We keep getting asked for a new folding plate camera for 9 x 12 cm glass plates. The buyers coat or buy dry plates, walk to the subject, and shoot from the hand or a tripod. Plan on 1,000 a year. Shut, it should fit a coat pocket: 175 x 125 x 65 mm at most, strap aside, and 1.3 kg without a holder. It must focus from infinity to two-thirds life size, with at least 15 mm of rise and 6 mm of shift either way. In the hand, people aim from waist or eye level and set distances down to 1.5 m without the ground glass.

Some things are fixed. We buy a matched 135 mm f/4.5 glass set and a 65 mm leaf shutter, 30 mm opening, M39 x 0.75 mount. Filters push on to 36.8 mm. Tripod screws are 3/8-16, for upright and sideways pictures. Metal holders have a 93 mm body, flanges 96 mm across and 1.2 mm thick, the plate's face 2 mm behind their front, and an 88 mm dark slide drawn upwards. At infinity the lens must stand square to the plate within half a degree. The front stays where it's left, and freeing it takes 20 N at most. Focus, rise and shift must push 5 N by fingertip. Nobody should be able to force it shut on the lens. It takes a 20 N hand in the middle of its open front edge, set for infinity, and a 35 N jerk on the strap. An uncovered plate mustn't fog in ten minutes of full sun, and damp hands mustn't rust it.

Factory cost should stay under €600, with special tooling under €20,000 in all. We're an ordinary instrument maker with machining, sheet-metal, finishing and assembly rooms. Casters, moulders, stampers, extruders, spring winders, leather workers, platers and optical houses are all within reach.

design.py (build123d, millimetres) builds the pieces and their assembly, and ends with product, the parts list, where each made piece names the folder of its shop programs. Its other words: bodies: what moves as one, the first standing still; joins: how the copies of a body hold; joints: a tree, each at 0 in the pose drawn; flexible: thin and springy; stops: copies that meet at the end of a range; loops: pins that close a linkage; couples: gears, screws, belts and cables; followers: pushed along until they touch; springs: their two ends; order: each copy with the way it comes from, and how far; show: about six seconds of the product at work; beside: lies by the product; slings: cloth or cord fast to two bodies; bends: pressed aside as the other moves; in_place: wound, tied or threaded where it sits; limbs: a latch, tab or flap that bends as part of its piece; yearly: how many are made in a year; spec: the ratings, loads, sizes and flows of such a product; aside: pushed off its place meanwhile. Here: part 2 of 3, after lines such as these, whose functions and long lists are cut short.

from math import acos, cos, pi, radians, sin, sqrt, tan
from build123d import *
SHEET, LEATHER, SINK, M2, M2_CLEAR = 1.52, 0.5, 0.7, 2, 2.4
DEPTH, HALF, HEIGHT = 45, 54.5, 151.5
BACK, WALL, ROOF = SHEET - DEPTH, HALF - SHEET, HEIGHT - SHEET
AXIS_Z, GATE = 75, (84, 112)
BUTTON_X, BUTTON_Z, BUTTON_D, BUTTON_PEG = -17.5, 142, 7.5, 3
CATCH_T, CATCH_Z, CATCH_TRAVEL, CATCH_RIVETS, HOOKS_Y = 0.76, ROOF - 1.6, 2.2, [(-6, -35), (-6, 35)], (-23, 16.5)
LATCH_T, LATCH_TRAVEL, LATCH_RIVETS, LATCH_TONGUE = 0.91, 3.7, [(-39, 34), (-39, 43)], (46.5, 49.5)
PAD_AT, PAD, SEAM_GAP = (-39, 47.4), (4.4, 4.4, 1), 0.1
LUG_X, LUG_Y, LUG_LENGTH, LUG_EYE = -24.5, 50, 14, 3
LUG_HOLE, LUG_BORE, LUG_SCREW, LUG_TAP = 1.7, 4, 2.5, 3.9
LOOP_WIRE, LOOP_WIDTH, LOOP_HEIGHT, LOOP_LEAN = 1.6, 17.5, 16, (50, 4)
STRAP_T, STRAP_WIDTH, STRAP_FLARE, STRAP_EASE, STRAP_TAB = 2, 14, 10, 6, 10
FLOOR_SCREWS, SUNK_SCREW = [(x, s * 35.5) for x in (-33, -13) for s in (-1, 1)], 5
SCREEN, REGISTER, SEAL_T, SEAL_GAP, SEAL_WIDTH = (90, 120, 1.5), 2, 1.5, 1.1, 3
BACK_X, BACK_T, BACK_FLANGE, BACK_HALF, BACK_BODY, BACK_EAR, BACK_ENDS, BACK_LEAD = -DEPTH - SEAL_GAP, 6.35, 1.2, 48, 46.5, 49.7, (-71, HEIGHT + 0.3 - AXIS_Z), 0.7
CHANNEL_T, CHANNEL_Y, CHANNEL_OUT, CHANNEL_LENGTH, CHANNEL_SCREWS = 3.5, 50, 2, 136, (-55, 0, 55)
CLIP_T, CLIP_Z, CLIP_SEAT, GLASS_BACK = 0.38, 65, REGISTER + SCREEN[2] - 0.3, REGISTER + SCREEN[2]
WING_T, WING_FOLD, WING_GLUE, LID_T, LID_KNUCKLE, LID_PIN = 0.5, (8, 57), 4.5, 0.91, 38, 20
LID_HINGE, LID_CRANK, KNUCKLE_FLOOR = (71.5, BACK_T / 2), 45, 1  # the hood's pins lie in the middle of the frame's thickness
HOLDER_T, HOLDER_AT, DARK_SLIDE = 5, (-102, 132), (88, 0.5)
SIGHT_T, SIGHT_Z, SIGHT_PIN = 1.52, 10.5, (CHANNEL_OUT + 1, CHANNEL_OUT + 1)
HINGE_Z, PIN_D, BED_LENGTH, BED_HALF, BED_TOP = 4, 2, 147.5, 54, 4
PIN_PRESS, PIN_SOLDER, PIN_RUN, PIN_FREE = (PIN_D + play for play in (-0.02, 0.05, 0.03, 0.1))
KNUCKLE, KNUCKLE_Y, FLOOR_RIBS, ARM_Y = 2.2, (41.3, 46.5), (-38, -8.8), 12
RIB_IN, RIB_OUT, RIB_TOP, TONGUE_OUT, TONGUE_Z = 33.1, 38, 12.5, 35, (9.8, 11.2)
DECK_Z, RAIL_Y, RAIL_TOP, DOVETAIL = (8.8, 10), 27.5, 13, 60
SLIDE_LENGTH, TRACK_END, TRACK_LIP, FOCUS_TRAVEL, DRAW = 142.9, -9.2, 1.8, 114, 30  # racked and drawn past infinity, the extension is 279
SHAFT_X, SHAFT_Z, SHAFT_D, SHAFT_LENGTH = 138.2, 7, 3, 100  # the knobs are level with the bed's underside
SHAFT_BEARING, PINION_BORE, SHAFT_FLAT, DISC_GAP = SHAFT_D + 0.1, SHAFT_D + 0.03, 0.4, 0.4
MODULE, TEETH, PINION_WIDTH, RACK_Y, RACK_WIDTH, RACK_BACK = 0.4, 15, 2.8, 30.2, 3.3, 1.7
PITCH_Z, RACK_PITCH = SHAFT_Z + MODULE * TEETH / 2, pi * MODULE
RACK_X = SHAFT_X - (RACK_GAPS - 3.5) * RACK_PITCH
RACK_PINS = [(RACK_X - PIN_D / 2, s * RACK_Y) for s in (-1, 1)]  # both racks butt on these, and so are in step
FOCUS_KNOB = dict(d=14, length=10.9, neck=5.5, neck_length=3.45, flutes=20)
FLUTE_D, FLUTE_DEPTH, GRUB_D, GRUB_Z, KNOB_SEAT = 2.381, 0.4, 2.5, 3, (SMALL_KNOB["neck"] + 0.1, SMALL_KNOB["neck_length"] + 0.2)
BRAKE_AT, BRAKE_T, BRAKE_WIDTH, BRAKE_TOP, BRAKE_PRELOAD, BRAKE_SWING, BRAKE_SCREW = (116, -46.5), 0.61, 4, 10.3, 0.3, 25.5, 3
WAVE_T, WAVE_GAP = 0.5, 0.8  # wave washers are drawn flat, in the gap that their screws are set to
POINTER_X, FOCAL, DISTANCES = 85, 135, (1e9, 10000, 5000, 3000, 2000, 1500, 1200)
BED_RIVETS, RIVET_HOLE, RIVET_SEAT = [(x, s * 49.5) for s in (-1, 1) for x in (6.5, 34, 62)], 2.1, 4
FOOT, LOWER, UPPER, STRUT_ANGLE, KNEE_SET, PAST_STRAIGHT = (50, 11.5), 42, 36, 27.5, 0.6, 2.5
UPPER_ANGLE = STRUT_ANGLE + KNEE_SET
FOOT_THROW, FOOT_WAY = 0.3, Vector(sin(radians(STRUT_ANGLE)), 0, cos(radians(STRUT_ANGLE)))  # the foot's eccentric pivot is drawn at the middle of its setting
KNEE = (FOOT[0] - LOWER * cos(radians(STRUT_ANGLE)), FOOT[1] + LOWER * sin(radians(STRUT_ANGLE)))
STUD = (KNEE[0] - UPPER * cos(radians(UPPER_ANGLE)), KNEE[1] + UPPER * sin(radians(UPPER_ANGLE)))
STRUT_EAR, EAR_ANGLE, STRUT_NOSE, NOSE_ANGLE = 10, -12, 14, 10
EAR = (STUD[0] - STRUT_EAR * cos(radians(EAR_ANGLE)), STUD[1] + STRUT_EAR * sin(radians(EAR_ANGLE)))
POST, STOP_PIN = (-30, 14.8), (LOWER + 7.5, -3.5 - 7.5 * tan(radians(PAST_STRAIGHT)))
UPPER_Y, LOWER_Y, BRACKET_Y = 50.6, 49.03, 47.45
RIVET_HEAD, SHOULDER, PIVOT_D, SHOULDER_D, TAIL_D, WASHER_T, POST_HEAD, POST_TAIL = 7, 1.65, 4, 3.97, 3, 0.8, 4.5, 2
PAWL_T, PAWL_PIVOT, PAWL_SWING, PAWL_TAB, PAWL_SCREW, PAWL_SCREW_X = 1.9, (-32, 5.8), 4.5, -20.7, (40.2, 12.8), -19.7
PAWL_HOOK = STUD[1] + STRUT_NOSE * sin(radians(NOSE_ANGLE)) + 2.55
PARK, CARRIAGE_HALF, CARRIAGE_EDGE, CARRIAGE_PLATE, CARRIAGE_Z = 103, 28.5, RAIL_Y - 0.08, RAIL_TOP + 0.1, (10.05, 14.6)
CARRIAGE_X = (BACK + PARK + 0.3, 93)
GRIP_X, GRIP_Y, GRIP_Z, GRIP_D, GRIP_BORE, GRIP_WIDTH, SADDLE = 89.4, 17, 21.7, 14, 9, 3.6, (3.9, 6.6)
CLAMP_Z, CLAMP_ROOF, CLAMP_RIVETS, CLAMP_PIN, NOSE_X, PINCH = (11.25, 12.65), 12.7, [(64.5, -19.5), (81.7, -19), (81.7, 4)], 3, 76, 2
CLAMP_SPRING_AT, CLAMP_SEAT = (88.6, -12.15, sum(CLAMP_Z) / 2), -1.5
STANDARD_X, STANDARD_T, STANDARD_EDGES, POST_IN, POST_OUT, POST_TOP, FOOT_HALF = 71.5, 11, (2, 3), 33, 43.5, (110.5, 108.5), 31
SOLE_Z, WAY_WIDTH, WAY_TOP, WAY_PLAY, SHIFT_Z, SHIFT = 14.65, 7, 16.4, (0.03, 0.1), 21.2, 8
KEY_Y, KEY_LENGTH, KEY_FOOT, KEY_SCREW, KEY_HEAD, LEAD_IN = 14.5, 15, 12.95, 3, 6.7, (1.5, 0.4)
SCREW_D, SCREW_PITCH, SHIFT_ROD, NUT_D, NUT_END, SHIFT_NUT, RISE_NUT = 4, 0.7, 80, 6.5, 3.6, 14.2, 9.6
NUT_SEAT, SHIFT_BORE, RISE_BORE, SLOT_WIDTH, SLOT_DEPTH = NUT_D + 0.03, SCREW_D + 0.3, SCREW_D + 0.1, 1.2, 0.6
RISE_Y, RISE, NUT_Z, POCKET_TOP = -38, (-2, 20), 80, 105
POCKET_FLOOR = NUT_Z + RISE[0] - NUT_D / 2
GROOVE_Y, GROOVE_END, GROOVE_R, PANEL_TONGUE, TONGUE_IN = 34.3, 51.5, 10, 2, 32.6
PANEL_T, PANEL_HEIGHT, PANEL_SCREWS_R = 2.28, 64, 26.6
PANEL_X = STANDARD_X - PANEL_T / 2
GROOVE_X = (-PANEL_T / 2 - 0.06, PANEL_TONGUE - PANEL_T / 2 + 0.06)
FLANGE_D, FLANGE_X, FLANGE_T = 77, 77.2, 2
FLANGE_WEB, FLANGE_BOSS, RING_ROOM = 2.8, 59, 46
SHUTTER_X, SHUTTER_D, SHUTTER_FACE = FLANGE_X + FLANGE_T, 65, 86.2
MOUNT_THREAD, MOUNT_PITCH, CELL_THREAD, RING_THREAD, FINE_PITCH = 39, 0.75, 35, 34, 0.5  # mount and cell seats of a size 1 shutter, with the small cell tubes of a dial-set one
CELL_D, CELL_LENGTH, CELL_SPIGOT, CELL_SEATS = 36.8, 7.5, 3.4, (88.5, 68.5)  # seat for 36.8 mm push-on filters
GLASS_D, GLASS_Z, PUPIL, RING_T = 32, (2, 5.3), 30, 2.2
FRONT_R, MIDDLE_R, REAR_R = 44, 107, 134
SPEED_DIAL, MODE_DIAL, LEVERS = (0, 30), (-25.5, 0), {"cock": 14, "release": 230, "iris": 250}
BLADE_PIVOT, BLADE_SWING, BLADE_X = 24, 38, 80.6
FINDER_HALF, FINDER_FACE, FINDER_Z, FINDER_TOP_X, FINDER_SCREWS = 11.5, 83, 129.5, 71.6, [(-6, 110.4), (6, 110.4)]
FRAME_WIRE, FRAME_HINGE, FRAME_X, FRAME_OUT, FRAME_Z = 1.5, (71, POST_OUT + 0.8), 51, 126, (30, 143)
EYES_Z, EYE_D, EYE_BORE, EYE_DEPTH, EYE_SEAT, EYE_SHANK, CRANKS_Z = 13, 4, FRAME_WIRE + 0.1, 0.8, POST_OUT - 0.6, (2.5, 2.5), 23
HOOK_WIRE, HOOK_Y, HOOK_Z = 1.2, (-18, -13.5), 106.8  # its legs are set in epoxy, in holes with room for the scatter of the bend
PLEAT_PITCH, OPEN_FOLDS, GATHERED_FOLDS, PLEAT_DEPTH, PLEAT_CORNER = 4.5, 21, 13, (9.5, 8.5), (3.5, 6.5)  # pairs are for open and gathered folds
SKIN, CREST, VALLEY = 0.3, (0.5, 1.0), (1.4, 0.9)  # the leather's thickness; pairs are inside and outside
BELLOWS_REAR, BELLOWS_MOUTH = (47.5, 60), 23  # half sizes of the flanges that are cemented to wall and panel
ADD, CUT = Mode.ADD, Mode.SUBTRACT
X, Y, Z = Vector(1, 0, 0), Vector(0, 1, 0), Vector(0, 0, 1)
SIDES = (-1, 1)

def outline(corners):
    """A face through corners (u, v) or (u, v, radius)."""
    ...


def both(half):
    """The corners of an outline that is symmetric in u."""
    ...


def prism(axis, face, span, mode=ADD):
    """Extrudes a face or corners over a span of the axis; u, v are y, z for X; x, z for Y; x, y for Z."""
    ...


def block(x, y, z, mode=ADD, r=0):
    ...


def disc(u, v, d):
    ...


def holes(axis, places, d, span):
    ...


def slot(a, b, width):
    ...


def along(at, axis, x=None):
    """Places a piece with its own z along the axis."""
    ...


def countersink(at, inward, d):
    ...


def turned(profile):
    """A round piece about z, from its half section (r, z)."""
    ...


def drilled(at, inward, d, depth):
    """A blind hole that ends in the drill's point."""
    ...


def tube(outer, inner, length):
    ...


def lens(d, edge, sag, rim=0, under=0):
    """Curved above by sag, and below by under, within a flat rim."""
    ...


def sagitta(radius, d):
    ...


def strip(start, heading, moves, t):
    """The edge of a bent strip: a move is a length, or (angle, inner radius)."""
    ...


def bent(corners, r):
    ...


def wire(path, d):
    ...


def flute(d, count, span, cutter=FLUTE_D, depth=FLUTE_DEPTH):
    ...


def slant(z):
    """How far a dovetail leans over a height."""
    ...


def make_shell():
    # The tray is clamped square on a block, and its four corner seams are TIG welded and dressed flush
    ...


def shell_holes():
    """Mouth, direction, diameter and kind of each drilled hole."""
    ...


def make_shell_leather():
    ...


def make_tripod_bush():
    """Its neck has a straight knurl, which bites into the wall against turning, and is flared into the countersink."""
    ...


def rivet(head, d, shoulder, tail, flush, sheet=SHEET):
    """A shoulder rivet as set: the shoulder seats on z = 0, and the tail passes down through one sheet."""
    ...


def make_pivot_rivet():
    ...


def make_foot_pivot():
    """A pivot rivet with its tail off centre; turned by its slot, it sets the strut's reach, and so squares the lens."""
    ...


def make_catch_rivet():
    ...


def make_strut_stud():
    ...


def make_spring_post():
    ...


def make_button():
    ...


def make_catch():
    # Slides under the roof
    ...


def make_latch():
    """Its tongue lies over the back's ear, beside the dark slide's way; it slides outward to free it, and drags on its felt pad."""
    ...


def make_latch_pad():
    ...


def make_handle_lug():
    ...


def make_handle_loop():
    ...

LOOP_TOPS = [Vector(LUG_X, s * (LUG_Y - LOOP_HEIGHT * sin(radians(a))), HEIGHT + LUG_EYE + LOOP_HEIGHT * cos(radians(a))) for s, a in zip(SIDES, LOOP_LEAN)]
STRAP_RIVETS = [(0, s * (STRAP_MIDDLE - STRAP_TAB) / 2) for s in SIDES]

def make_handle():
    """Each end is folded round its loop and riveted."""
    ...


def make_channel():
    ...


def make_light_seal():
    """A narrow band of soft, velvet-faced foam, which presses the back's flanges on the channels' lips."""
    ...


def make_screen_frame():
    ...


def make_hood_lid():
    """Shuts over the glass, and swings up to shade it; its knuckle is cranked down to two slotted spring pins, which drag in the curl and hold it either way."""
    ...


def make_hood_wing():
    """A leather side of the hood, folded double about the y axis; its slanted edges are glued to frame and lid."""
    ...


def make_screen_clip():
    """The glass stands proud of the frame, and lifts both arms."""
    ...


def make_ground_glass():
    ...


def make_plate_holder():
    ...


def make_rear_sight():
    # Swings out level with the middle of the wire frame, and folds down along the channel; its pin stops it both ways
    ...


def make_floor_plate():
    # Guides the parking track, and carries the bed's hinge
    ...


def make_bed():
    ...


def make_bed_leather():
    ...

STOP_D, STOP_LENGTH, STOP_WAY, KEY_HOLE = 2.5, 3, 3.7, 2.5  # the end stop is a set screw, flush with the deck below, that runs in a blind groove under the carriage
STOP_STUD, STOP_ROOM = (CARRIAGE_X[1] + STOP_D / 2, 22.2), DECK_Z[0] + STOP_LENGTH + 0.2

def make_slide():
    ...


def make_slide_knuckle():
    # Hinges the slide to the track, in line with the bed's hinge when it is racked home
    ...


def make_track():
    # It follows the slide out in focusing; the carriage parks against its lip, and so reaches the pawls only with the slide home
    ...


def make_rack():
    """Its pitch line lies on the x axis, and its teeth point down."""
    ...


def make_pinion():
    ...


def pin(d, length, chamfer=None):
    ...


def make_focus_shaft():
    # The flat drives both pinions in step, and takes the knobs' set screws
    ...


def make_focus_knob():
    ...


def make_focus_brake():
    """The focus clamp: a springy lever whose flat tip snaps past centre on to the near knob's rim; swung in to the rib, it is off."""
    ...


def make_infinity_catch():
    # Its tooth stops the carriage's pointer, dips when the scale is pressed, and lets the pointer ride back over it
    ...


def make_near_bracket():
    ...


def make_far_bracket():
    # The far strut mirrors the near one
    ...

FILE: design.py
def make_lower_strut():
    """The foot is at the origin; the tail beyond the knee carries the stop pin."""
    with BuildPart() as p:
        with BuildSketch() as s:
            with BuildLine():
                ThreePointArc((2, 1.5), (19, 7.7), (LOWER, 0))
                ThreePointArc((3, -2.3), (19, 0.6), (LOWER - 1, -5.4))
                Line((2, 1.5), (3, -2.3))
                Line((LOWER, 0), (LOWER - 1, -5.4))
            make_face()
            add(outline([(LOWER - 1, -5.4), (LOWER + 10, -6, 2), (LOWER + 10, -0.8, 2), (LOWER - 1, 2)]))
            with Locations((0, 0), (LOWER, 0)):
                Circle(4.75)
                Circle(TAIL_D / 2, mode=CUT)
            Circle(PIVOT_D / 2, mode=CUT)
        extrude(amount=SHEET)
        holes(Z, [STOP_PIN], PIN_PRESS, (0, SHEET))
    return p.part

def make_upper_strut():
    """The knee is at the origin; beyond the stud, the spring hooks into its ear, and the pawl over its nose."""
    ear, nose = (Pos(UPPER, 0) * Rot(0, 0, angle - UPPER_ANGLE) for angle in (EAR_ANGLE, NOSE_ANGLE))
    with BuildPart() as p:
        with BuildSketch():
            add([slot((0, 0), (UPPER, 0), 5), disc(0, 0, 11.5), disc(UPPER, 0, 9), nose * outline([(0, -2.5), (STRUT_NOSE, -2.5, 2), (STRUT_NOSE, 2.5), (0, 2.5)]), ear * disc(STRUT_EAR, 0, 5.8)])
            add(ear * slot((0, 0), (STRUT_EAR, 0), 2.8))
            add([disc(0, 0, PIVOT_D), disc(UPPER, 0, PIVOT_D), ear * disc(STRUT_EAR, 0, 2)], mode=CUT)
        extrude(amount=SHEET)
    return p.part


def strut_pawl(s):
    # Lies against the shell's wall; its toe rests on the floor, and its tab carries the screw that sets where it lets go
    knee, (y, z), top = PAWL_TAB - 2 * PAWL_T, PAWL_SCREW, PAWL_HOOK
    with BuildPart() as p:
        prism(Y, [(knee, z + 2.1), (-26.4, z + 2.1), (-27.5, 11.5, 1), (-33.5, 11.5, 1.5), (-33.5, top), (-30.9, top), (-30.9, top + 0.6), (-34, top + 5, 1), (-37.3, top + 5, 1),
                  (-37.3, 2.1, 3), (-29, 2.1), (-28, SHEET), (knee, SHEET)], (s * UPPER_Y, s * (UPPER_Y + PAWL_T)))
        prism(Z, strip((knee, s * (UPPER_Y + PAWL_T / 2)), 0, [(-90 * s, PAWL_T), UPPER_Y - PAWL_T - y + 2], PAWL_T), (z - 2.1, z + 2.1))
        holes(Y, [PAWL_PIVOT], PIVOT_D, (s * UPPER_Y, s * WALL))
        holes(X, [(s * y, z)], M2, (knee, PAWL_TAB))
    return p.part


def make_near_pawl():
    return strut_pawl(-1)


def make_far_pawl():
    return strut_pawl(1)


# ---------------------------------------------------------------- carriage and standard

KEY_NECK = WAY_WIDTH / 2 - slant(WAY_TOP - CARRIAGE_Z[1])
KEY_SECTION = both([(KEY_NECK, KEY_FOOT), (KEY_NECK, CARRIAGE_Z[1]), (WAY_WIDTH / 2, WAY_TOP)])
CARRIAGE_FLANK = [(CARRIAGE_X[0], LEAD_IN[1]), (CARRIAGE_X[0] + LEAD_IN[0], 0), (CARRIAGE_X[1] - LEAD_IN[0], 0), (CARRIAGE_X[1], LEAD_IN[1])]

NOSE_FLANK = [(NOSE_X - 3.7, 0.7), (NOSE_X - 1, 0), (NOSE_X + 1, 0), (NOSE_X + 3.7, 0.7)]
CLAMP_ROOM = [(61, -23.9, 1.7), (NOSE_X - 4.4, -23.9), (NOSE_X - 4.4, -29), (NOSE_X + 4.4, -29), (NOSE_X + 4.4, -23.9), (91.7, -23.9, 1.7), (91.7, CLAMP_SEAT, 1.7), (85.9, CLAMP_SEAT),
              (85.9, 10, 1.7), (76.7, 10, 1.7), (76.7, -16.5), (75, -18.4), (68.5, -18.4), (67, -15.9, 1.7), (61, -15.9, 1.7)]


def saddle(y, base):
    """Two cheeks, which keep a grip ring upright and square on its screw."""
    block((GRIP_X - SADDLE[0] / 2, GRIP_X + SADDLE[0] / 2), (y - SADDLE[1] / 2, y + SADDLE[1] / 2), (base, WAY_TOP), r=1)
    block((GRIP_X - 5, GRIP_X + 5), (y - GRIP_WIDTH / 2 - 0.08, y + GRIP_WIDTH / 2 + 0.08), (GRIP_Z - GRIP_D / 2, WAY_TOP), CUT)
    holes(Z, [(GRIP_X, y)], M2 + 0.2, (CARRIAGE_Z[0], WAY_TOP))


def make_carriage():
    (rear, front), (sole, top), plate = CARRIAGE_X, CARRIAGE_Z, CARRIAGE_PLATE
    dovetail = lambda edge: outline(both([(edge - slant(0.6), sole), (edge - slant(0.6), DECK_Z[1] + 0.6), (edge - slant(plate - DECK_Z[1]), plate)]))
    with BuildPart() as p:
        pointer = [(POINTER_X + 2, CARRIAGE_HALF, 1.7), (POINTER_X + 0.4, 41.1), (POINTER_X - 0.4, 41.1), (POINTER_X - 2, CARRIAGE_HALF, 1.7)]
        # the pointer frees the far pawl, and a like arm the near one
        arm = [(x, -y, *r) for x, y, *r in pointer[::-1]]
        prism(Z, [(rear, -CARRIAGE_HALF), *arm, (front, -CARRIAGE_HALF), (front, CARRIAGE_HALF), *pointer, (rear, CARRIAGE_HALF)], (plate, top))
        # the dovetail's ends are eased, to find the rails across the hinge's gap
        loft([Plane.YZ.offset(x) * dovetail(CARRIAGE_EDGE - eased) for x, eased in CARRIAGE_FLANK], ruled=True)
        prism(Y, [(rear, sole, 1), (front, sole, 1), (front, top, 1), (rear, top)], (-HALF, HALF), Mode.INTERSECT)
        for s in SIDES:
            # a pocket and a screw for each key
            block((STANDARD_X - KEY_NECK - 0.05, STANDARD_X + KEY_NECK + 0.05), [s * KEY_Y + e * (KEY_LENGTH / 2 + 1.2) for e in SIDES], (KEY_FOOT - 0.3, top), CUT, 1.1)
            holes(Z, [(STANDARD_X, s * KEY_Y)], KEY_SCREW + 0.2, (sole, top))
            add(Pos(STANDARD_X, s * KEY_Y, sole) * Solid.make_cone(KEY_HEAD / 2 + 0.15, KEY_SCREW / 2, (KEY_HEAD - KEY_SCREW) / 2 + 0.15), mode=CUT)
        with BuildSketch(Plane.XY.offset(top)):
            with Locations((GRIP_X - 2.5, 0)):
                RegularPolygon(3, 6)
        extrude(amount=WAY_TOP - top)
        saddle(GRIP_Y, top)
        holes(Z, [(GRIP_X, GRIP_Y)], 5, (sole, GRIP_Z - GRIP_BORE / 2 - 4))
        # room for the clamp's lever, spring and saddle, and its rivets' holes; a notch for the track's lip
        prism(Z, CLAMP_ROOM, (sole, CLAMP_ROOF), CUT)
        block((85.9, 91.7), (-GRIP_Y, CLAMP_SEAT), (sole, top - 1.1), CUT, 1.7)
        block((GRIP_X - 2.3, GRIP_X + 2.3), (-GRIP_Y - SADDLE[1] / 2 - 0.6, -GRIP_Y + SADDLE[1] / 2 + 1.1), (sole, top), CUT, 1.1)
        holes(Z, CLAMP_RIVETS, POST_TAIL, (sole, top))
        for x, y in CLAMP_RIVETS:
            countersink((x, y, top), -Z, POST_TAIL)
        block((rear - 5, BACK + PARK + TRACK_LIP), (-9, 9), (sole, top), CUT, 1.7)
        prism(Z, slot((STOP_STUD[0] - DRAW + (STOP_WAY - STOP_D) / 2, STOP_STUD[1]), (front + 5, STOP_STUD[1]), STOP_WAY), (sole, STOP_ROOM), CUT)
        holes(Z, [(STANDARD_X, 0)], NUT_SEAT, (sole, top))
    return p.part


def make_way_key():
    # Half of the cross dovetail; its screw draws it down until the standard slides without play
    with BuildPart() as p:
        prism(X, KEY_SECTION, (-KEY_LENGTH / 2, KEY_LENGTH / 2))
        holes(Z, [(0, 0)], KEY_SCREW, (KEY_FOOT, WAY_TOP))
    return p.part


def swung(at, angle):
    """Where a point comes to as the clamp's lever turns."""
    return Vector(CLAMP_RIVETS[0]) + (Vector(at) - Vector(CLAMP_RIVETS[0])).rotate(Axis.Z, angle)

def make_clamp_lever():
    # Hangs under the carriage on three rivets, clear of the deck, and carries the near ring. Its spring wedges the nose under the near rail,
    # which draws the carriage down on the deck and across into the far rail; pinching the rings frees it
    (low, high), (x, y, _), front = CLAMP_Z, CLAMP_SPRING_AT, GRIP_X + SADDLE[0] / 2
    flank = lambda z, eased: slant(z - DECK_Z[1]) + eased - RAIL_Y
    tang = [(x + 0.6, y - 0.35, 0.6), (x + 0.6, y + 6), (x - 0.6, y + 6), (x - 0.6, y - 0.35, 0.6)]
    with BuildPart() as p:
        prism(Z, [(61.6, -23.2, 2), (front, -23.2, 1.5), (front, y - 0.35, 0.5), *tang, (85.3, y - 0.35, 0.6), (85.3, 8.3, 2), (78, 8.3, 2), (78, -17), (76, -18.9), (68, -18.9), (66.3, -16.5, 2), (61.6, -16.5, 2)], CLAMP_Z)
        loft([Plane.YZ.offset(u) * outline([(-22, low), (flank(low + 0.3, eased), low), (flank(low + 0.3, eased), low + 0.3), (flank(high, eased), high), (-22, high)]) for u, eased in NOSE_FLANK], ruled=True)
        saddle(-GRIP_Y, high)
        add(Pos(GRIP_X, -GRIP_Y, low) * Solid.make_cone(1.9, 1.1, 0.8), mode=CUT)
        holes(Z, CLAMP_RIVETS[:1], CLAMP_PIN, CLAMP_Z)
        for at in CLAMP_RIVETS[1:]:
            prism(Z, slot(swung(at, 0.2 - PINCH), swung(at, 0.8), CLAMP_PIN + 0.2), CLAMP_Z, CUT)
    return p.part


def make_clamp_rivet():
    return rivet(6, CLAMP_PIN - 0.04, CLAMP_ROOF - CLAMP_Z[0] + 0.03, POST_TAIL, True, CARRIAGE_Z[1] - CLAMP_ROOF)


def grip_blank():
    w = GRIP_WIDTH / 2
    return turned([(GRIP_BORE / 2, -w, 0.9), (GRIP_D / 2, -w, 0.9), (GRIP_D / 2, w, 0.9), (GRIP_BORE / 2, w, 0.9)])


def make_grip_ring():
    with BuildPart() as p:
        add(grip_blank())
        holes(X, [(0, 0)], M2, (0, GRIP_D))
    return p.part


def standard_side(s):
    top = POST_TOP[s > 0]
    return [(s * FOOT_HALF, SOLE_Z), (s * FOOT_HALF, 30.5, 3.5), (s * POST_OUT, 38, 14), (s * POST_OUT, top, 8) if s > 0 else (s * POST_OUT, top), (s * POST_IN, top), (s * POST_IN, 29.5, 22)]


def make_standard():
    """Its origin lies on the floor under its middle."""
    t, w = STANDARD_T / 2, WAY_WIDTH / 2 + WAY_PLAY[0]
    with BuildPart() as p:
        prism(X, standard_side(1) + standard_side(-1)[::-1], (-t, t))
        outer = lambda e: abs(e.center().Y) > POST_IN + 0.5 and e.center().Z < POST_TOP[0] - 0.1 or abs(e.center().Y) > FOOT_HALF - 0.1 and e.center().Z < 34
        for k, r in zip((0, -1), STANDARD_EDGES):
            fillet(p.faces().sort_by(Axis.X)[k].edges().filter_by(outer), r)
        # shift: dovetail, room for the nut, and bearings for the knobs
        prism(Y, both([(w - slant(WAY_TOP - SOLE_Z - 0.3), SOLE_Z), (w - slant(WAY_TOP - SOLE_Z - 0.3), SOLE_Z + 0.3), (w + slant(WAY_PLAY[1]), WAY_TOP + WAY_PLAY[1])]), (-POST_OUT, POST_OUT), CUT)
        prism(Z, slot((0, 0.2 - SHIFT), (0, SHIFT - 0.2), NUT_D + 0.4), (SOLE_Z, SHIFT_Z + 4), CUT)
        holes(Y, [(0, SHIFT_Z)], SHIFT_BORE, (-FOOT_HALF, FOOT_HALF))
        for s in SIDES:
            drilled((0, s * FOOT_HALF, SHIFT_Z), Y * -s, *KNOB_SEAT)
            prism(X, slot((s * (GROOVE_Y - GROOVE_R), GROOVE_END), (s * (GROOVE_Y - GROOVE_R), 130), 2 * GROOVE_R), GROOVE_X, CUT)
            # seats of the wire frame's eyes
            holes(Y, [(FRAME_HINGE[0] - STANDARD_X, AXIS_Z + s * EYES_Z)], EYE_D + 0.2, (EYE_SEAT, POST_OUT))
            drilled((FRAME_HINGE[0] - STANDARD_X, EYE_SEAT, AXIS_Z + s * EYES_Z), -Y, EYE_SHANK[0] - 0.02, EYE_SHANK[1] + 1)
        # rise: a pocket from behind for nut and clip, and the screw's bearings
        prism(X, [(-POST_IN + 3, POCKET_FLOOR), (-POST_IN + 3, POCKET_TOP), (RISE_Y - 3.8, POCKET_TOP, 1.3), (RISE_Y - 3.8, POCKET_FLOOR, 1.3)], (-t, 3.6), CUT)
        holes(X, [(RISE_Y - 2.5, POCKET_TOP)], 2.6, (-t, 3.6))
        holes(Z, [(0, RISE_Y)], RISE_BORE, (POCKET_TOP, POST_TOP[0]))
        drilled((0, RISE_Y, POST_TOP[0]), -Z, *KNOB_SEAT)
    return p.part


def nut_blank(length):
    return Pos(0, 0, -NUT_END) * pin(NUT_D, length, 0.3)


def barrel_nut(length):
    # A pin along z, tapped across at z = 0
    with BuildPart() as p:
        add(nut_blank(length))
        holes(X, [(0, 0)], SCREW_D, (-NUT_D, NUT_D))
    return p.part

def make_shift_nut():
    # Floats in the carriage, and so lines up with the screw; a screwdriver in its slot turns it to start the thread
    with BuildPart() as p:
        add(barrel_nut(SHIFT_NUT))
        block((-NUT_D, NUT_D), (-SLOT_WIDTH / 2, SLOT_WIDTH / 2), (SHIFT_NUT - NUT_END - SLOT_DEPTH, SHIFT_NUT), CUT)
    return p.part


def make_rise_nut():
    return barrel_nut(RISE_NUT)


CLIP_D, CLIP_GROOVE = 3.2, (POCKET_TOP - 0.7, POCKET_TOP - 0.05)
RISE_SCREW = (POCKET_FLOOR + 0.5, POST_TOP[0] + 5.5)
RISE_THREAD_END = CLIP_GROOVE[0] - 1


def make_rise_screw():
    # M4 below the groove for its clip, plain above
    (lo, hi), (a, b), r = RISE_SCREW, CLIP_GROOVE, SCREW_D / 2
    return turned([(0, lo), (r - 0.5, lo), (r, lo + 0.5), (r, a), (CLIP_D / 2, a), (CLIP_D / 2, b), (r, b), (r, hi - 0.3), (r - 0.3, hi), (0, hi)])


# ---------------------------------------------------------------- lens, bellows and finders

PANEL_SCREWS = [(a * PANEL_SCREWS_R * cos(pi / 4), b * PANEL_SCREWS_R * sin(pi / 4)) for a in SIDES for b in SIDES]


def panel_blank():
    """The rise nut lies in its notch, and the ear above that stops under the knob."""
    w, h, z, n, ear = GROOVE_Y - 0.1, PANEL_HEIGHT / 2, NUT_Z - AXIS_Z, NUT_D / 2 + 0.05, POST_TOP[0] - RISE[1] - AXIS_Z
    with BuildPart() as p:
        prism(Z, [(-w, -h, 12), (w, -h, 12), (w, h, 2), (2.6 - w, h, 2), (2.6 - w, ear), (-w, ear), (-w, z + n), (2.6 - w, z + n), (2.6 - w, z - n), (-w, z - n)], (0, PANEL_T))
        holes(Z, [(0, 0)], RING_ROOM, (0, PANEL_T))
        holes(Z, PANEL_SCREWS, M2_CLEAR, (0, PANEL_T))
    return p.part


def make_lens_panel():
    """Its edges are milled to a close fit in the posts' grooves."""
    with BuildPart() as p:
        add(panel_blank())
        for s in SIDES:
            block((s * TONGUE_IN, s * GROOVE_Y), (-PANEL_HEIGHT, PANEL_HEIGHT), (PANEL_TONGUE, PANEL_T), CUT)
    return p.part


def flange_blank():
    # The shutter is clamped to its web by a ring from behind
    rim, r, bore = FLANGE_X - PANEL_X - PANEL_T, FLANGE_D / 2, MOUNT_THREAD / 2 + 0.05
    top = rim + FLANGE_T
    return turned([(bore, top - FLANGE_WEB), (RING_ROOM / 2, top - FLANGE_WEB), (RING_ROOM / 2, 0), (FLANGE_BOSS / 2, 0), (FLANGE_BOSS / 2, rim), (r, rim), (r, top - 0.4), (r - 0.4, top), (bore, top)])


FLANGE_HOLES = [(PANEL_SCREWS, M2), ([(y, z - AXIS_Z) for y, z in FINDER_SCREWS], 2.2), ([(y, HOOK_Z - AXIS_Z) for y in HOOK_Y], HOOK_WIRE + 0.4)]


def make_lens_flange():
    with BuildPart() as p:
        add(flange_blank())
        for places, d in FLANGE_HOLES:
            holes(Z, places, d, (0, 7))
    return p.part


CELL_RELIEF, CELL_RELIEFS = 1.3, (CELL_THREAD - 0.8, RING_THREAD + 0.3)  # width, and diameters outside and inside


def make_lens_cell():
    """The same cell serves in front and behind; it seats on z = 0."""
    r, t, g, (seat, ring), (neck, groove) = CELL_D / 2, CELL_THREAD / 2, RING_THREAD / 2, GLASS_Z, (d / 2 for d in CELL_RELIEFS)
    return turned([(PUPIL / 2 + 0.05, -CELL_SPIGOT), (t - 0.3, -CELL_SPIGOT), (t, 0.3 - CELL_SPIGOT), (t, -CELL_RELIEF), (neck, -CELL_RELIEF), (neck, 0), (r, 0), (r, CELL_LENGTH - 0.3), (r - 0.3, CELL_LENGTH),
                   (g, CELL_LENGTH), (g, ring), (groove, ring), (groove, ring - CELL_RELIEF), (GLASS_D / 2 + 0.05, ring - CELL_RELIEF), (GLASS_D / 2 + 0.05, seat), (14, seat), (14, 0), (PUPIL / 2 + 0.05, 0)])


def lens_ring_blank():
    r = RING_THREAD / 2
    return turned([(PUPIL / 2, 0), (r, 0), (r, RING_T), (r - 1, RING_T), (PUPIL / 2, 0.4)])


def make_lens_ring():
    # Two slots take a lens spanner
    with BuildPart() as p:
        add(lens_ring_blank())
        block((-RING_THREAD, RING_THREAD), (-SLOT_WIDTH / 2, SLOT_WIDTH / 2), (RING_T - SLOT_DEPTH, RING_T), CUT)
    return p.part


def doublet(radius):
    return lens(GLASS_D, GLASS_Z[1] - GLASS_Z[0], sagitta(radius, PUPIL), 1)


def make_middle_lens():
    sag = -sagitta(MIDDLE_R, PUPIL - 2)
    return lens(PUPIL, 3, sag, 1, sag)


def polar(r, angle):
    return r * cos(radians(angle)), r * sin(radians(angle))


LEVER_Z, LEVER_PIVOT, LEVER_SWING = 3.8, 27, 20


def make_shutter():
    # Dial-set leaf shutter, 1 to 1/200 s, with iris
    r, face, front, rear, t = SHUTTER_D / 2, SHUTTER_FACE - SHUTTER_X, CELL_SEATS[0] - SHUTTER_X, CELL_SEATS[1] - SHUTTER_X, CELL_THREAD / 2
    blades = BLADE_X - SHUTTER_X
    with BuildPart() as p:
        add(turned([(t, rear), (MOUNT_THREAD / 2, rear), (MOUNT_THREAD / 2, 0), (r, 0), (r, face - 1.4), (r - 0.4, face - 1.4), (r - 0.4, face, 0.8), (18.8, face), (18.8, front), (t, front), (t, front - 3.6), (PUPIL / 2, front - 3.6),
                    (PUPIL / 2, blades + 1.2), (r - 1, blades + 1.2), (r - 1, blades - 0.2), (PUPIL / 2, blades - 0.2), (PUPIL / 2, rear + 3.6), (t, rear + 3.6)]))
        for k in range(3):
            prism(Z, disc(*polar(BLADE_PIVOT, 120 * k), 1.5), (blades - 0.2, blades + 1.2))
        # name plate, grip ribs, the iris' ticks and cover screw
        with BuildSketch(Plane.XY.offset(face)):
            SlotArc(Edge.make_circle(26, start_angle=243, end_angle=297), 7)
        extrude(amount=0.4)
        for a in range(142, 170, 2):
            prism(Z, disc(*polar(r + 0.1, a), 0.7), (0.8, face - 1.8), CUT)
        for a in range(94, 125, 5):
            prism(Z, disc(*polar(r, a), 0.4), (0.8, 2.4), CUT)
        prism(Z, disc(*polar(28.5, 229), 2.4), (face, face + 0.5))
        for u, v in (SPEED_DIAL, MODE_DIAL):
            prism(Z, disc(u, v, 3), (face - 1, face + 1.5))
        for a in LEVERS.values():
            prism(Z, disc(*polar(LEVER_PIVOT + 2.5, a), 10), (LEVER_Z - 0.1, LEVER_Z + 0.9), CUT)
            prism(Z, disc(*polar(LEVER_PIVOT, a), 1.5), (LEVER_Z - 0.1, LEVER_Z + 0.9))
    return p.part


def make_shutter_ring():
    with BuildPart() as p:
        add(tube(RING_ROOM - 1, MOUNT_THREAD, 3))
        block((-RING_ROOM, RING_ROOM), (-0.75, 0.75), (2, 3), CUT)
    return p.part


def make_shutter_blade():
    """Turns about the origin; shut, it covers a third of the opening and a little more."""
    away = Vector(polar(BLADE_PIVOT, 180 - BLADE_SWING))
    with BuildPart() as p:
        with BuildSketch():
            with Locations((-BLADE_PIVOT, 0)):
                Circle(PUPIL / 2 + 0.6)
            add(slot((0, 0), (-12, -5), 5))
            with Locations(away):
                Circle(PUPIL / 2, mode=CUT)
            Circle(0.8, mode=CUT)
        extrude(amount=0.1)
    return p.part


def make_shutter_lever():
    with BuildPart() as p:
        prism(Z, slot((0, 0), (8.3, 0), 3.4), (0, 0.8))
        holes(Z, [(0, 0)], 1.6, (0, 0.8))
        with Locations((8.3, 0, 0.8)):
            add(tube(4.4, 1.8, 2.2))
    return p.part


def dial(base, top, height, notches, ticks):
    with BuildPart() as p:
        add(turned([(1.55, 0), (base / 2, 0), (base / 2, 0.5), (top / 2, height - 1), (top / 2, height), (top / 2 - 1.2, height), (top / 2 - 1.2, height - 0.3), (0, height - 0.3), (0, 1.6), (1.55, 1.6)]))
        flute(top, notches, (height - 1, height), 0.7, 0.25)
        flute(base, ticks, (0, 1.2), 0.5, 0.4)
    return p.part


def make_cable_socket():
    return tube(5, 3, 3)


def pleats():
    """x, half width and half height at each fold, its corner, and whether its sides stand out; top and bottom then go in."""
    gathered, front = BACK + OPEN_FOLDS * PLEAT_PITCH, PANEL_X - SKIN
    folds = [BACK + k * PLEAT_PITCH for k in range(OPEN_FOLDS)] + [gathered + k * (front - gathered) / GATHERED_FOLDS for k in range(GATHERED_FOLDS + 1)]
    yield BACK, GATE[0] / 2 + 1, GATE[1] / 2 + 1, PLEAT_CORNER[0], 0
    for k, x in enumerate(folds[1:], 1):
        w = BELLOWS_REAR[0] - 0.138 * (x - BACK)
        h = min(BELLOWS_REAR[1], 53.2 - 0.24 * x, PANEL_HEIGHT / 2 + 0.5 * (PANEL_X - x))
        depth, out = min(PLEAT_DEPTH[k > OPEN_FOLDS], 5 + k, 4.5 + 2 * (front - x)), k % 2  # shallower at the ends
        yield x, w - depth * (1 - out), h - depth * out, PLEAT_CORNER[k >= OPEN_FOLDS], out


def octagon(w, h, c, top=0, side=0):
    half = [(top, w - c, -h), (side, w, c - h), (side, w, h - c), (top, w - c, h)]
    return Wire.make_polygon(half + [(u, -v, z) for u, v, z in half[::-1]])


def pleated(outside):
    """Lofts the leather's inside or outside through both edges of each crease."""
    sections, inset, folds = [], SKIN * (1 - outside), list(pleats())
    for x, w, h, corner, out in folds:
        for s in SIDES:
            top, side = (min(max(x + s * crease[outside] / 2, BACK), folds[-1][0] + SKIN * outside) for crease in (CREST, VALLEY)[::1 - 2 * out])
            sections.append(octagon(w - inset, h - inset, corner - 0.6 * inset, top, side))
    return Solid.make_loft(sections, ruled=True)


def bellows_core():
    """All that is hollow, run on through the mouth."""
    return pleated(0) + Pos(PANEL_X - 1, 0, 0) * Solid.extrude(Face(octagon(BELLOWS_MOUTH, BELLOWS_MOUTH, 1)), 5 * X)


def make_bellows():
    w, h = BELLOWS_REAR
    with BuildPart() as p:
        add(pleated(1))
        block((BACK, BACK + SKIN), (-w, w), (-h, h))
        add(bellows_core(), mode=CUT)
    return p.part


def hook_path():
    leg = lambda y, tip: [(SHUTTER_X, y, HOOK_Z), (75, y, HOOK_Z), (67.2, tip, 117.1), (63.7, tip, 122.6)]
    return bent(leg(HOOK_Y[0], -13.5) + leg(HOOK_Y[1], -9)[::-1], 1.5)


def make_bellows_hook():
    return wire(hook_path(), HOOK_WIRE)


TAB_X, _, TAB_Z, *_ = list(pleats())[OPEN_FOLDS + 5]


def make_bellows_tab():
    """Sewn to a crest; by it the hook holds the spare pleats forward, out of the picture, until it slips off at long extensions."""
    with BuildPart() as p:
        block((TAB_X - 1, 74.3), (-19.2, -6.2), (0, LEATHER), r=2)
        block((68.1, 71.3), (-16.2, -9.2), (0, LEATHER), CUT, 0.5)
    return p.part


MIRROR = FINDER_TOP_X + FINDER_Z - sqrt(2)  # x + z of the mirror's seat, at 45 degrees; its face joins both lenses' axes
FINDER_FOOT, FINDER_STEP, FINDER_SEAM, FINDER_EDGE = 108, FINDER_Z - FINDER_HALF - 0.05, 140, 1
FINDER_FRONT, FINDER_GAP, FINDER_PIVOT, FINDER_RIM_D = 80.5, 0.4, 14.5, 13.5
FINDER_LENS_D, TOP_LENS_D, TOP_OPENING, TOP_LENS_Z, FINDER_WINDOW = 12, 16, 13, 142.2, (78.6, 140)  # the top lens lies 0.7 under the crest of its rim


def make_finder_stem():
    """The mirror finder's front plate; the step behind its foot stops the finder upright and on its side."""
    w = FINDER_HALF
    with BuildPart() as p:
        with BuildSketch(Plane.YZ.offset(SHUTTER_X)):
            with BuildLine():
                Polyline(both([(w, 143.4), (w, FINDER_FOOT + 5), (w + 3.5, FINDER_FOOT + 1.5), (w + 3.5, FINDER_FOOT)]))
                ThreePointArc((w, 143.4), (0, 146), (-w, 143.4))
            make_face()
            fillet(vertices().group_by(Axis.Y)[2], 4)
            fillet(vertices().group_by(Axis.Y)[-1], 1.5)
        extrude(amount=FINDER_FACE - SHUTTER_X)
        block((SHUTTER_X, FINDER_FRONT + FINDER_GAP), (-w, w), (FINDER_STEP, HEIGHT), CUT)
        block((FINDER_FACE - 0.2, FINDER_FACE), (-w, w), (FINDER_SEAM - 0.4, FINDER_SEAM + 0.4), CUT)
        holes(X, [(0, FINDER_Z)], FINDER_PIVOT, (SHUTTER_X, FINDER_FACE))
        holes(X, FINDER_SCREWS, M2, (SHUTTER_X, FINDER_FACE))
    return p.part


def make_finder():
    # Turns a quarter about its front lens for horizontal pictures; it clears the shell without folding
    (x, z), back, w = FINDER_WINDOW, MIRROR - 1.8, FINDER_HALF
    rear = [(60.2, 144), (59.8, back - 59.8)]
    with BuildPart() as p:
        with BuildSketch(Plane.XZ):
            with BuildLine():
                Polyline(*rear, (x, back - x), (x, FINDER_Z - w), (FINDER_FRONT, FINDER_Z - w), (FINDER_FRONT, 144.8))
                ThreePointArc((FINDER_FRONT, 144.8), (FINDER_TOP_X, 146.3), rear[0])
            make_face()
            fillet([vertices().sort_by_distance(at)[0] for at in (*rear, (x, back - x))], 1.25)
            add(outline([(MIRROR - z, z, 1.25), (x, MIRROR - x, 1.25), (x, z, 1.25)]), mode=CUT)
        extrude(amount=w, both=True)
        fillet([e for f in p.faces().filter_by(Axis.Y) for e in f.outer_wire().edges() if e.center().X < x + 0.1], FINDER_EDGE)
        prism(X, outline([(0, FINDER_Z - w), (w, FINDER_Z - w), (w, FINDER_Z), (0, FINDER_Z)]) - disc(0, FINDER_Z, 2 * w), (x, FINDER_FRONT), CUT)
        holes(X, [(0, FINDER_Z)], FINDER_RIM_D, (x, FINDER_FRONT))
        holes(Z, [(FINDER_TOP_X, 0)], TOP_LENS_D, (TOP_LENS_Z, 147))
        holes(Z, [(FINDER_TOP_X, 0)], TOP_OPENING, (z - 0.5, 147))
    return p.part


def make_finder_rim():
    """Holds the front lens, and is the finder's pivot."""
    r, pivot, g, shoulder = FINDER_RIM_D / 2 - 0.02, FINDER_PIVOT / 2 - 0.03, FINDER_LENS_D / 2 + 0.03, FINDER_FRONT - FINDER_FACE
    return turned([(g, shoulder - 1.8), (r - 0.2, shoulder - 1.8), (r, shoulder - 1.6), (r, shoulder), (pivot, shoulder), (pivot, 0), (8.3, 0), (8.3, 1.6), (7.9, 2), (7.2, 2), (g - 0.5, 0.6), (g - 0.5, 0), (g, 0)])


def make_finder_washer():
    # Felt, squeezed between stem and finder
    return tube(FINDER_PIVOT + 6.5, FINDER_PIVOT, FINDER_GAP + 0.1)


def make_mirror():
    with BuildPart() as p:
        Box(16.5, 21, 1, align=(Align.CENTER, Align.CENTER, Align.MIN))
    return p.part


def eye_blank():
    r, (d, length) = EYE_D / 2, EYE_SHANK
    return turned([(0, -length), (d / 2 - 0.2, -length), (d / 2, 0.2 - length), (d / 2, 0), (r, 0), (r, 2.9), (r - 0.3, 3.2), (0, 3.2)])


def make_frame_eye():
    with BuildPart() as p:
        add(eye_blank())
        holes(X, [(0, FRAME_HINGE[1] - EYE_SEAT)], EYE_BORE, (-EYE_DEPTH, EYE_D))
    return p.part

def frame_path():
    # Both ends are sprung and cocked in the eyes, which holds it open, or folded before the shutter; either way its cranks lie against the post
    (x, y), (low, high), over, under = FRAME_HINGE, FRAME_Z, AXIS_Z + CRANKS_Z, AXIS_Z - CRANKS_Z
    return bent([(x, y, AXIS_Z + EYES_Z - EYE_DEPTH), (x, y, over), (FRAME_X, y, over), (FRAME_X, y, high), (FRAME_X, FRAME_OUT, high), (FRAME_X, FRAME_OUT, low),
                 (FRAME_X, y, low), (FRAME_X, y, under), (x, y, under), (x, y, AXIS_Z - EYES_Z + EYE_DEPTH)], 2)


def make_wire_frame():
    return wire(frame_path(), FRAME_WIRE)


# ---------------------------------------------------------------- springs and standard parts

STRUT_SPRING_ENDS, STRUT_HOOKS = [Vector(x, 0, z) for x, z in (POST, EAR)], (2.3, -3.5)
STRUT_SPRING_WAY = (STRUT_SPRING_ENDS[1] - STRUT_SPRING_ENDS[0]).normalized()
SPRINGS = {  # outer diameter, wire, fitted length, free length, active coils
    "strut": (4.4, 0.7, (STRUT_SPRING_ENDS[1] - STRUT_SPRING_ENDS[0]).length - STRUT_HOOKS[0] + STRUT_HOOKS[1], 19.6, 27),
    "clamp": (2.9, 0.45, CLAMP_SEAT - CLAMP_SPRING_AT[1], 16.3, 12),
    "catch": (2.4, 0.35, WALL - 38.8, 18, 15),
    "pawl": (2.8, 0.3, PAWL_TAB - PAWL_T - BACK, 27.5, 21),
}


def coil(outer, d, fitted, *_):
    return tube(outer, outer - 2 * d, fitted)


def make_strut_spring():
    return coil(*SPRINGS["strut"])


def make_clamp_spring():
    return coil(*SPRINGS["clamp"])


def make_catch_spring():
    return coil(*SPRINGS["catch"])


def make_pawl_spring():
    return coil(*SPRINGS["pawl"])


def recessed(d, length, head):
    """A screw with a cross recess, from the half section of its head."""
    r, top = d / 2, head[-1][1]
    with BuildPart() as p:
        add(turned([(0, -length), (0.76 * r, -length), (r, 0.24 * r - length), *head]))
        for a, b in ((r, 0.24 * r), (0.24 * r, r)):
            block((-a, a), (-b, b), (top - 0.4 * d, top), CUT)
    return p.part


def screw(d, length, head, height):
    return recessed(d, length, [(d / 2, 0), (head / 2, 0), (head / 2, height, 0.6 * height), (0, height)])


def button_screw(d, length, head, height):
    with BuildPart() as p:
        add([rod(d, length), lens(head, 0.15 * height, 0.95 * height)])
        with BuildSketch(Plane.XY.offset(0.3 * height)):
            RegularPolygon(d / 3, 6, major_radius=False)
        extrude(amount=height, mode=CUT)
    return p.part


def sunk_screw(d, length, head):
    return recessed(d, length, [(d / 2, (d - head) / 2), (head / 2, 0), (0, 0)])


def rod(d, length):
    return turned([(0, 0), (0, -length), (0.38 * d, -length), (d / 2, 0.12 * d - length), (d / 2, 0)])


def solid_rivet(d, grip):
    r, h = 0.875 * d, 0.6 * d
    return turned([(0, h), (r, h, h - 0.05), (r, 0), (d / 2, 0), (d / 2, -grip), (r, -grip), (r, -grip - h, h - 0.05), (0, -grip - h)])


def make_disc_spring():
    # Drawn free; the far focusing knob is pushed on to it until the knobs drag, and set there
    return turned([(4, 0), (4, 0.3), (1.6, 0.55), (1.6, 0.25)])


def make_e_clip():
    with BuildPart() as p:
        add(tube(7, CLIP_D, 0.6))
        prism(Z, [(0, -1.3), (1, -1.3), (4, -2), (4, 2), (1, 1.3), (0, 1.3)], (0, 0.6), CUT)
    return p.part


def on_axis(x, y=0, z=0):
    """Places a piece square to the lens axis."""
    return along((x, y, AXIS_Z + z), X, Y)


def on_back(x, y=0, z=0):
    return along((x, y, AXIS_Z + z), -X, -Y)


def link(at, y, angle, s):
    return along((at[0], y if s > 0 else -y - SHEET, at[1]), Y, (-cos(radians(angle)), 0, sin(radians(angle))))


def spring_end(k, s):
    return STRUT_SPRING_ENDS[k] + STRUT_SPRING_WAY * STRUT_HOOKS[k] + Y * s * (WALL - 2.3)


if __name__ == "__main__":
    pivot_rivet, washer, grub, hinge_pin, stop_pin = make_pivot_rivet(), tube(9, 4.3, WASHER_T), rod(GRUB_D, 4), pin(PIN_D, 8), pin(PIN_D, 3)
    sunk, short_screw, cell, ring = sunk_screw(2, SUNK_SCREW, 3.8), screw(2, 5, 4, 1.6), make_lens_cell(), make_lens_ring()
    back, holder, sight = on_back(BACK_X), along((*HOLDER_AT, HOLDER_T), -Z, X), on_axis(-DEPTH - CHANNEL_T - SIGHT_T, CHANNEL_Y, SIGHT_Z)
    strap = along((LOOP_TOPS[0] + LOOP_TOPS[1]) / 2, X.cross(LOOP_TOPS[1] - LOOP_TOPS[0]), X)

    focus_knobs = [along((SHAFT_X, s * (RIB_OUT + 0.02 + FOCUS_KNOB["neck_length"]), SHAFT_Z), Y * s, -Z) for s in SIDES]
    shift_knobs = [along((STANDARD_X, s * (FOOT_HALF + 0.05), SHIFT_Z), Y * s, -X) for s in SIDES]
    rise_knob = along((STANDARD_X, RISE_Y, POST_TOP[0] + 0.05), Z, (cos(radians(50)), -sin(radians(50)), 0))
    cells = [on_axis(CELL_SEATS[0]), on_back(CELL_SEATS[1])]
    levers = [on_axis(SHUTTER_X + LEVER_Z, *polar(LEVER_PIVOT, a)) * Rot(0, 0, a) for a in LEVERS.values()]
    grub_at = lambda shaft: along((shaft / 2 + 4, 0, GRUB_Z), X)
    assembly = Compound(children=[
        Pos() * make_shell(),  # Shell-1
        Pos() * make_shell_leather(),  # Shell leather-1
        *[along(at, way) * make_tripod_bush() for at, way, *_ in shell_holes()[:2]],  # Tripod bush
        Pos() * make_catch(),  # Catch-1
        along((BUTTON_X, 0.8 - WALL, BUTTON_Z), -Y) * make_button(),  # Button-1
        along((BUTTON_X, 38.8, CATCH_Z + CATCH_T / 2), Y) * make_catch_spring(),  # Catch spring-1
        *[along((x, y, ROOF), -Z) * make_catch_rivet() for x, y in CATCH_RIVETS],  # Catch rivet
        *[along((x, y, ROOF), -Z) * washer for x, y in CATCH_RIVETS],  # Washer
        Pos(*PAD_AT, HEIGHT) * make_latch_pad(),  # Latch pad-1
        Pos() * make_latch(),  # Latch-1
        *[Pos(x, y, HEIGHT) * pivot_rivet for x, y in LATCH_RIVETS],  # Pivot rivet
        *[Pos(LUG_X, s * LUG_Y, HEIGHT) * make_handle_lug() for s in SIDES],  # Handle lug
        *[along((LUG_X, s * LUG_Y, ROOF), -Z) * button_screw(LUG_SCREW, 4, 4.7, 1.4) for s in SIDES],  # Lug screw, thread lock
        *[Pos(LUG_X, s * LUG_Y, HEIGHT + LUG_EYE) * Rot(s * a, 0, 0) * make_handle_loop() for s, a in zip(SIDES, LOOP_LEAN)],  # Handle loop
        strap * make_handle(),  # Handle-1
        *[strap * Pos(x, y, STRAP_T - 0.02) * solid_rivet(2, 2 * STRAP_T) for x, y in STRAP_RIVETS],  # Handle rivet
        on_back(-DEPTH) * make_light_seal(),  # Light seal-1
        *[along((-DEPTH, s * CHANNEL_Y, AXIS_Z), -X, Z * s) * make_channel() for s in SIDES],  # Channel
        *[on_axis(BACK, s * CHANNEL_Y, z) * sunk for s in SIDES for z in CHANNEL_SCREWS],  # Channel screw
        sight * make_rear_sight(),  # Rear sight-1
        sight * Pos(*SIGHT_PIN) * stop_pin,  # Sight pin-1
        sight * Rot(180, 0, 0) * tube(5, 2.2, WAVE_T),  # Sight washer-1
        sight * Rot(180, 0, 0) * Pos(0, 0, WAVE_GAP) * short_screw,  # Sight screw, thread lock-1
        back * make_screen_frame(),  # Screen frame-1
        back * Pos(0, 0, REGISTER) * make_ground_glass(),  # Ground glass-1
        *[back * Pos(0, s * CLIP_Z, CLIP_SEAT) * Rot(0, 0, 90 - 90 * s) * make_screen_clip() for s in SIDES],  # Screen clip
        *[back * Pos(0, s * CLIP_Z, CLIP_SEAT + CLIP_T) * screw(2, 3, 4, 1.6) for s in SIDES],  # Clip screw
        back * make_hood_lid(),  # Hood lid-1
        *[back * along((s * BACK_EAR, *LID_HINGE), X * -s) * tube(PIN_D, 1.2, LID_PIN) for s in SIDES],  # Hood pin
        *[back * Pos(s * (BACK_BODY - WING_GLUE), LID_HINGE[0], GLASS_BACK + 2 * WING_T) * Rot(0, 90 - 90 * s, -45) * make_hood_wing() for s in SIDES],  # Hood wing
        holder * make_plate_holder(),  # Plate holder-1
        Pos() * make_floor_plate(),  # Floor plate-1
        *[along((x, y, 0), -Z) * sunk for x, y in FLOOR_SCREWS],  # Floor screw
        Pos() * make_bed(),  # Bed-1
        Pos() * make_bed_leather(),  # Bed leather-1
        *[along((0, s * 38.4, HINGE_Z), Y * s) * hinge_pin for s in SIDES],  # Hinge pin
        Pos() * make_near_bracket(),  # Near bracket-1
        Pos() * make_far_bracket(),  # Far bracket-1
        *[Pos(x, y, BED_TOP + SHEET) * solid_rivet(2, 3.5) for x, y in BED_RIVETS],  # Bracket rivet
        *[link(FOOT, LOWER_Y, STRUT_ANGLE, s) * make_lower_strut() for s in SIDES],  # Lower strut
        *[link(KNEE, UPPER_Y, UPPER_ANGLE, s) * make_upper_strut() for s in SIDES],  # Upper strut
        *[link(FOOT, LOWER_Y, STRUT_ANGLE, s) * Pos(*STOP_PIN, 0 if s > 0 else SHEET - 3) * stop_pin for s in SIDES],  # Stop pin
        *[along((FOOT[0], s * (BRACKET_Y + SHEET), FOOT[1]), Y * s, FOOT_WAY) * make_foot_pivot() for s in SIDES],  # Foot pivot
        *[along((KNEE[0], s * (LOWER_Y + SHEET), KNEE[1]), Y * s) * pivot_rivet for s in SIDES],  # Pivot rivet
        *[along((STUD[0], s * WALL, STUD[1]), Y * -s) * make_strut_stud() for s in SIDES],  # Strut stud
        *[along((STUD[0], s * WALL, STUD[1]), Y * -s) * washer for s in SIDES],  # Washer
        *[along((POST[0], s * WALL, POST[1]), Y * -s) * make_spring_post() for s in SIDES],  # Spring post
        *[along(spring_end(0, s), STRUT_SPRING_WAY) * make_strut_spring() for s in SIDES],  # Strut spring
        Pos() * make_near_pawl(),  # Near pawl-1
        Pos() * make_far_pawl(),  # Far pawl-1
        *[along((PAWL_PIVOT[0], s * WALL, PAWL_PIVOT[1]), Y * -s) * make_strut_stud() for s in SIDES],  # Strut stud
        *[along((PAWL_SCREW_X, s * PAWL_SCREW[0], PAWL_SCREW[1]), X) * screw(2, 20, 4, 1.6) for s in SIDES],  # Pawl screw, thread lock
        *[along((BACK, s * PAWL_SCREW[0], PAWL_SCREW[1]), X) * make_pawl_spring() for s in SIDES],  # Pawl spring
        Pos() * make_slide(),  # Slide-1
        *[Pos(RACK_X, s * RACK_Y, PITCH_Z) * make_rack() for s in SIDES],  # Rack
        *[Pos(x, y, RAIL_TOP - 3) * stop_pin for x, y in RACK_PINS],  # Rack pin
        Pos() * make_slide_knuckle(),  # Slide knuckle-1
        Pos(*STOP_STUD, DECK_Z[0] + STOP_LENGTH) * rod(STOP_D, STOP_LENGTH),  # Stop screw, thread lock-1
        Pos() * make_track(),  # Track-1
        along((0, -ARM_Y, HINGE_Z), Y) * pin(PIN_D, 2 * ARM_Y),  # Track pin-1
        along((SHAFT_X, -SHAFT_LENGTH / 2, SHAFT_Z), Y, Z) * make_focus_shaft(),  # Focus shaft-1
        *[along((SHAFT_X, s * RACK_Y, SHAFT_Z), Y, Z) * make_pinion() for s in SIDES],  # Pinion
        *[place * make_focus_knob() for place in focus_knobs],  # Focus knob
        *[place * grub_at(SHAFT_D - 2 * SHAFT_FLAT) * grub for place in focus_knobs],  # Set screw, thread lock
        along((SHAFT_X, RIB_OUT - DISC_GAP, SHAFT_Z), Y) * make_disc_spring(),  # Disc spring-1
        Pos() * make_focus_brake(),  # Focus brake-1
        Pos(*BRAKE_AT, BED_TOP + BRAKE_T) * tube(7, 3.2, WAVE_T),  # Brake washer-1
        Pos(*BRAKE_AT, BED_TOP + BRAKE_T + WAVE_GAP) * button_screw(BRAKE_SCREW, 4, 5.7, 1.65),  # Brake screw, thread lock-1
        Pos() * make_infinity_catch(),  # Infinity catch-1
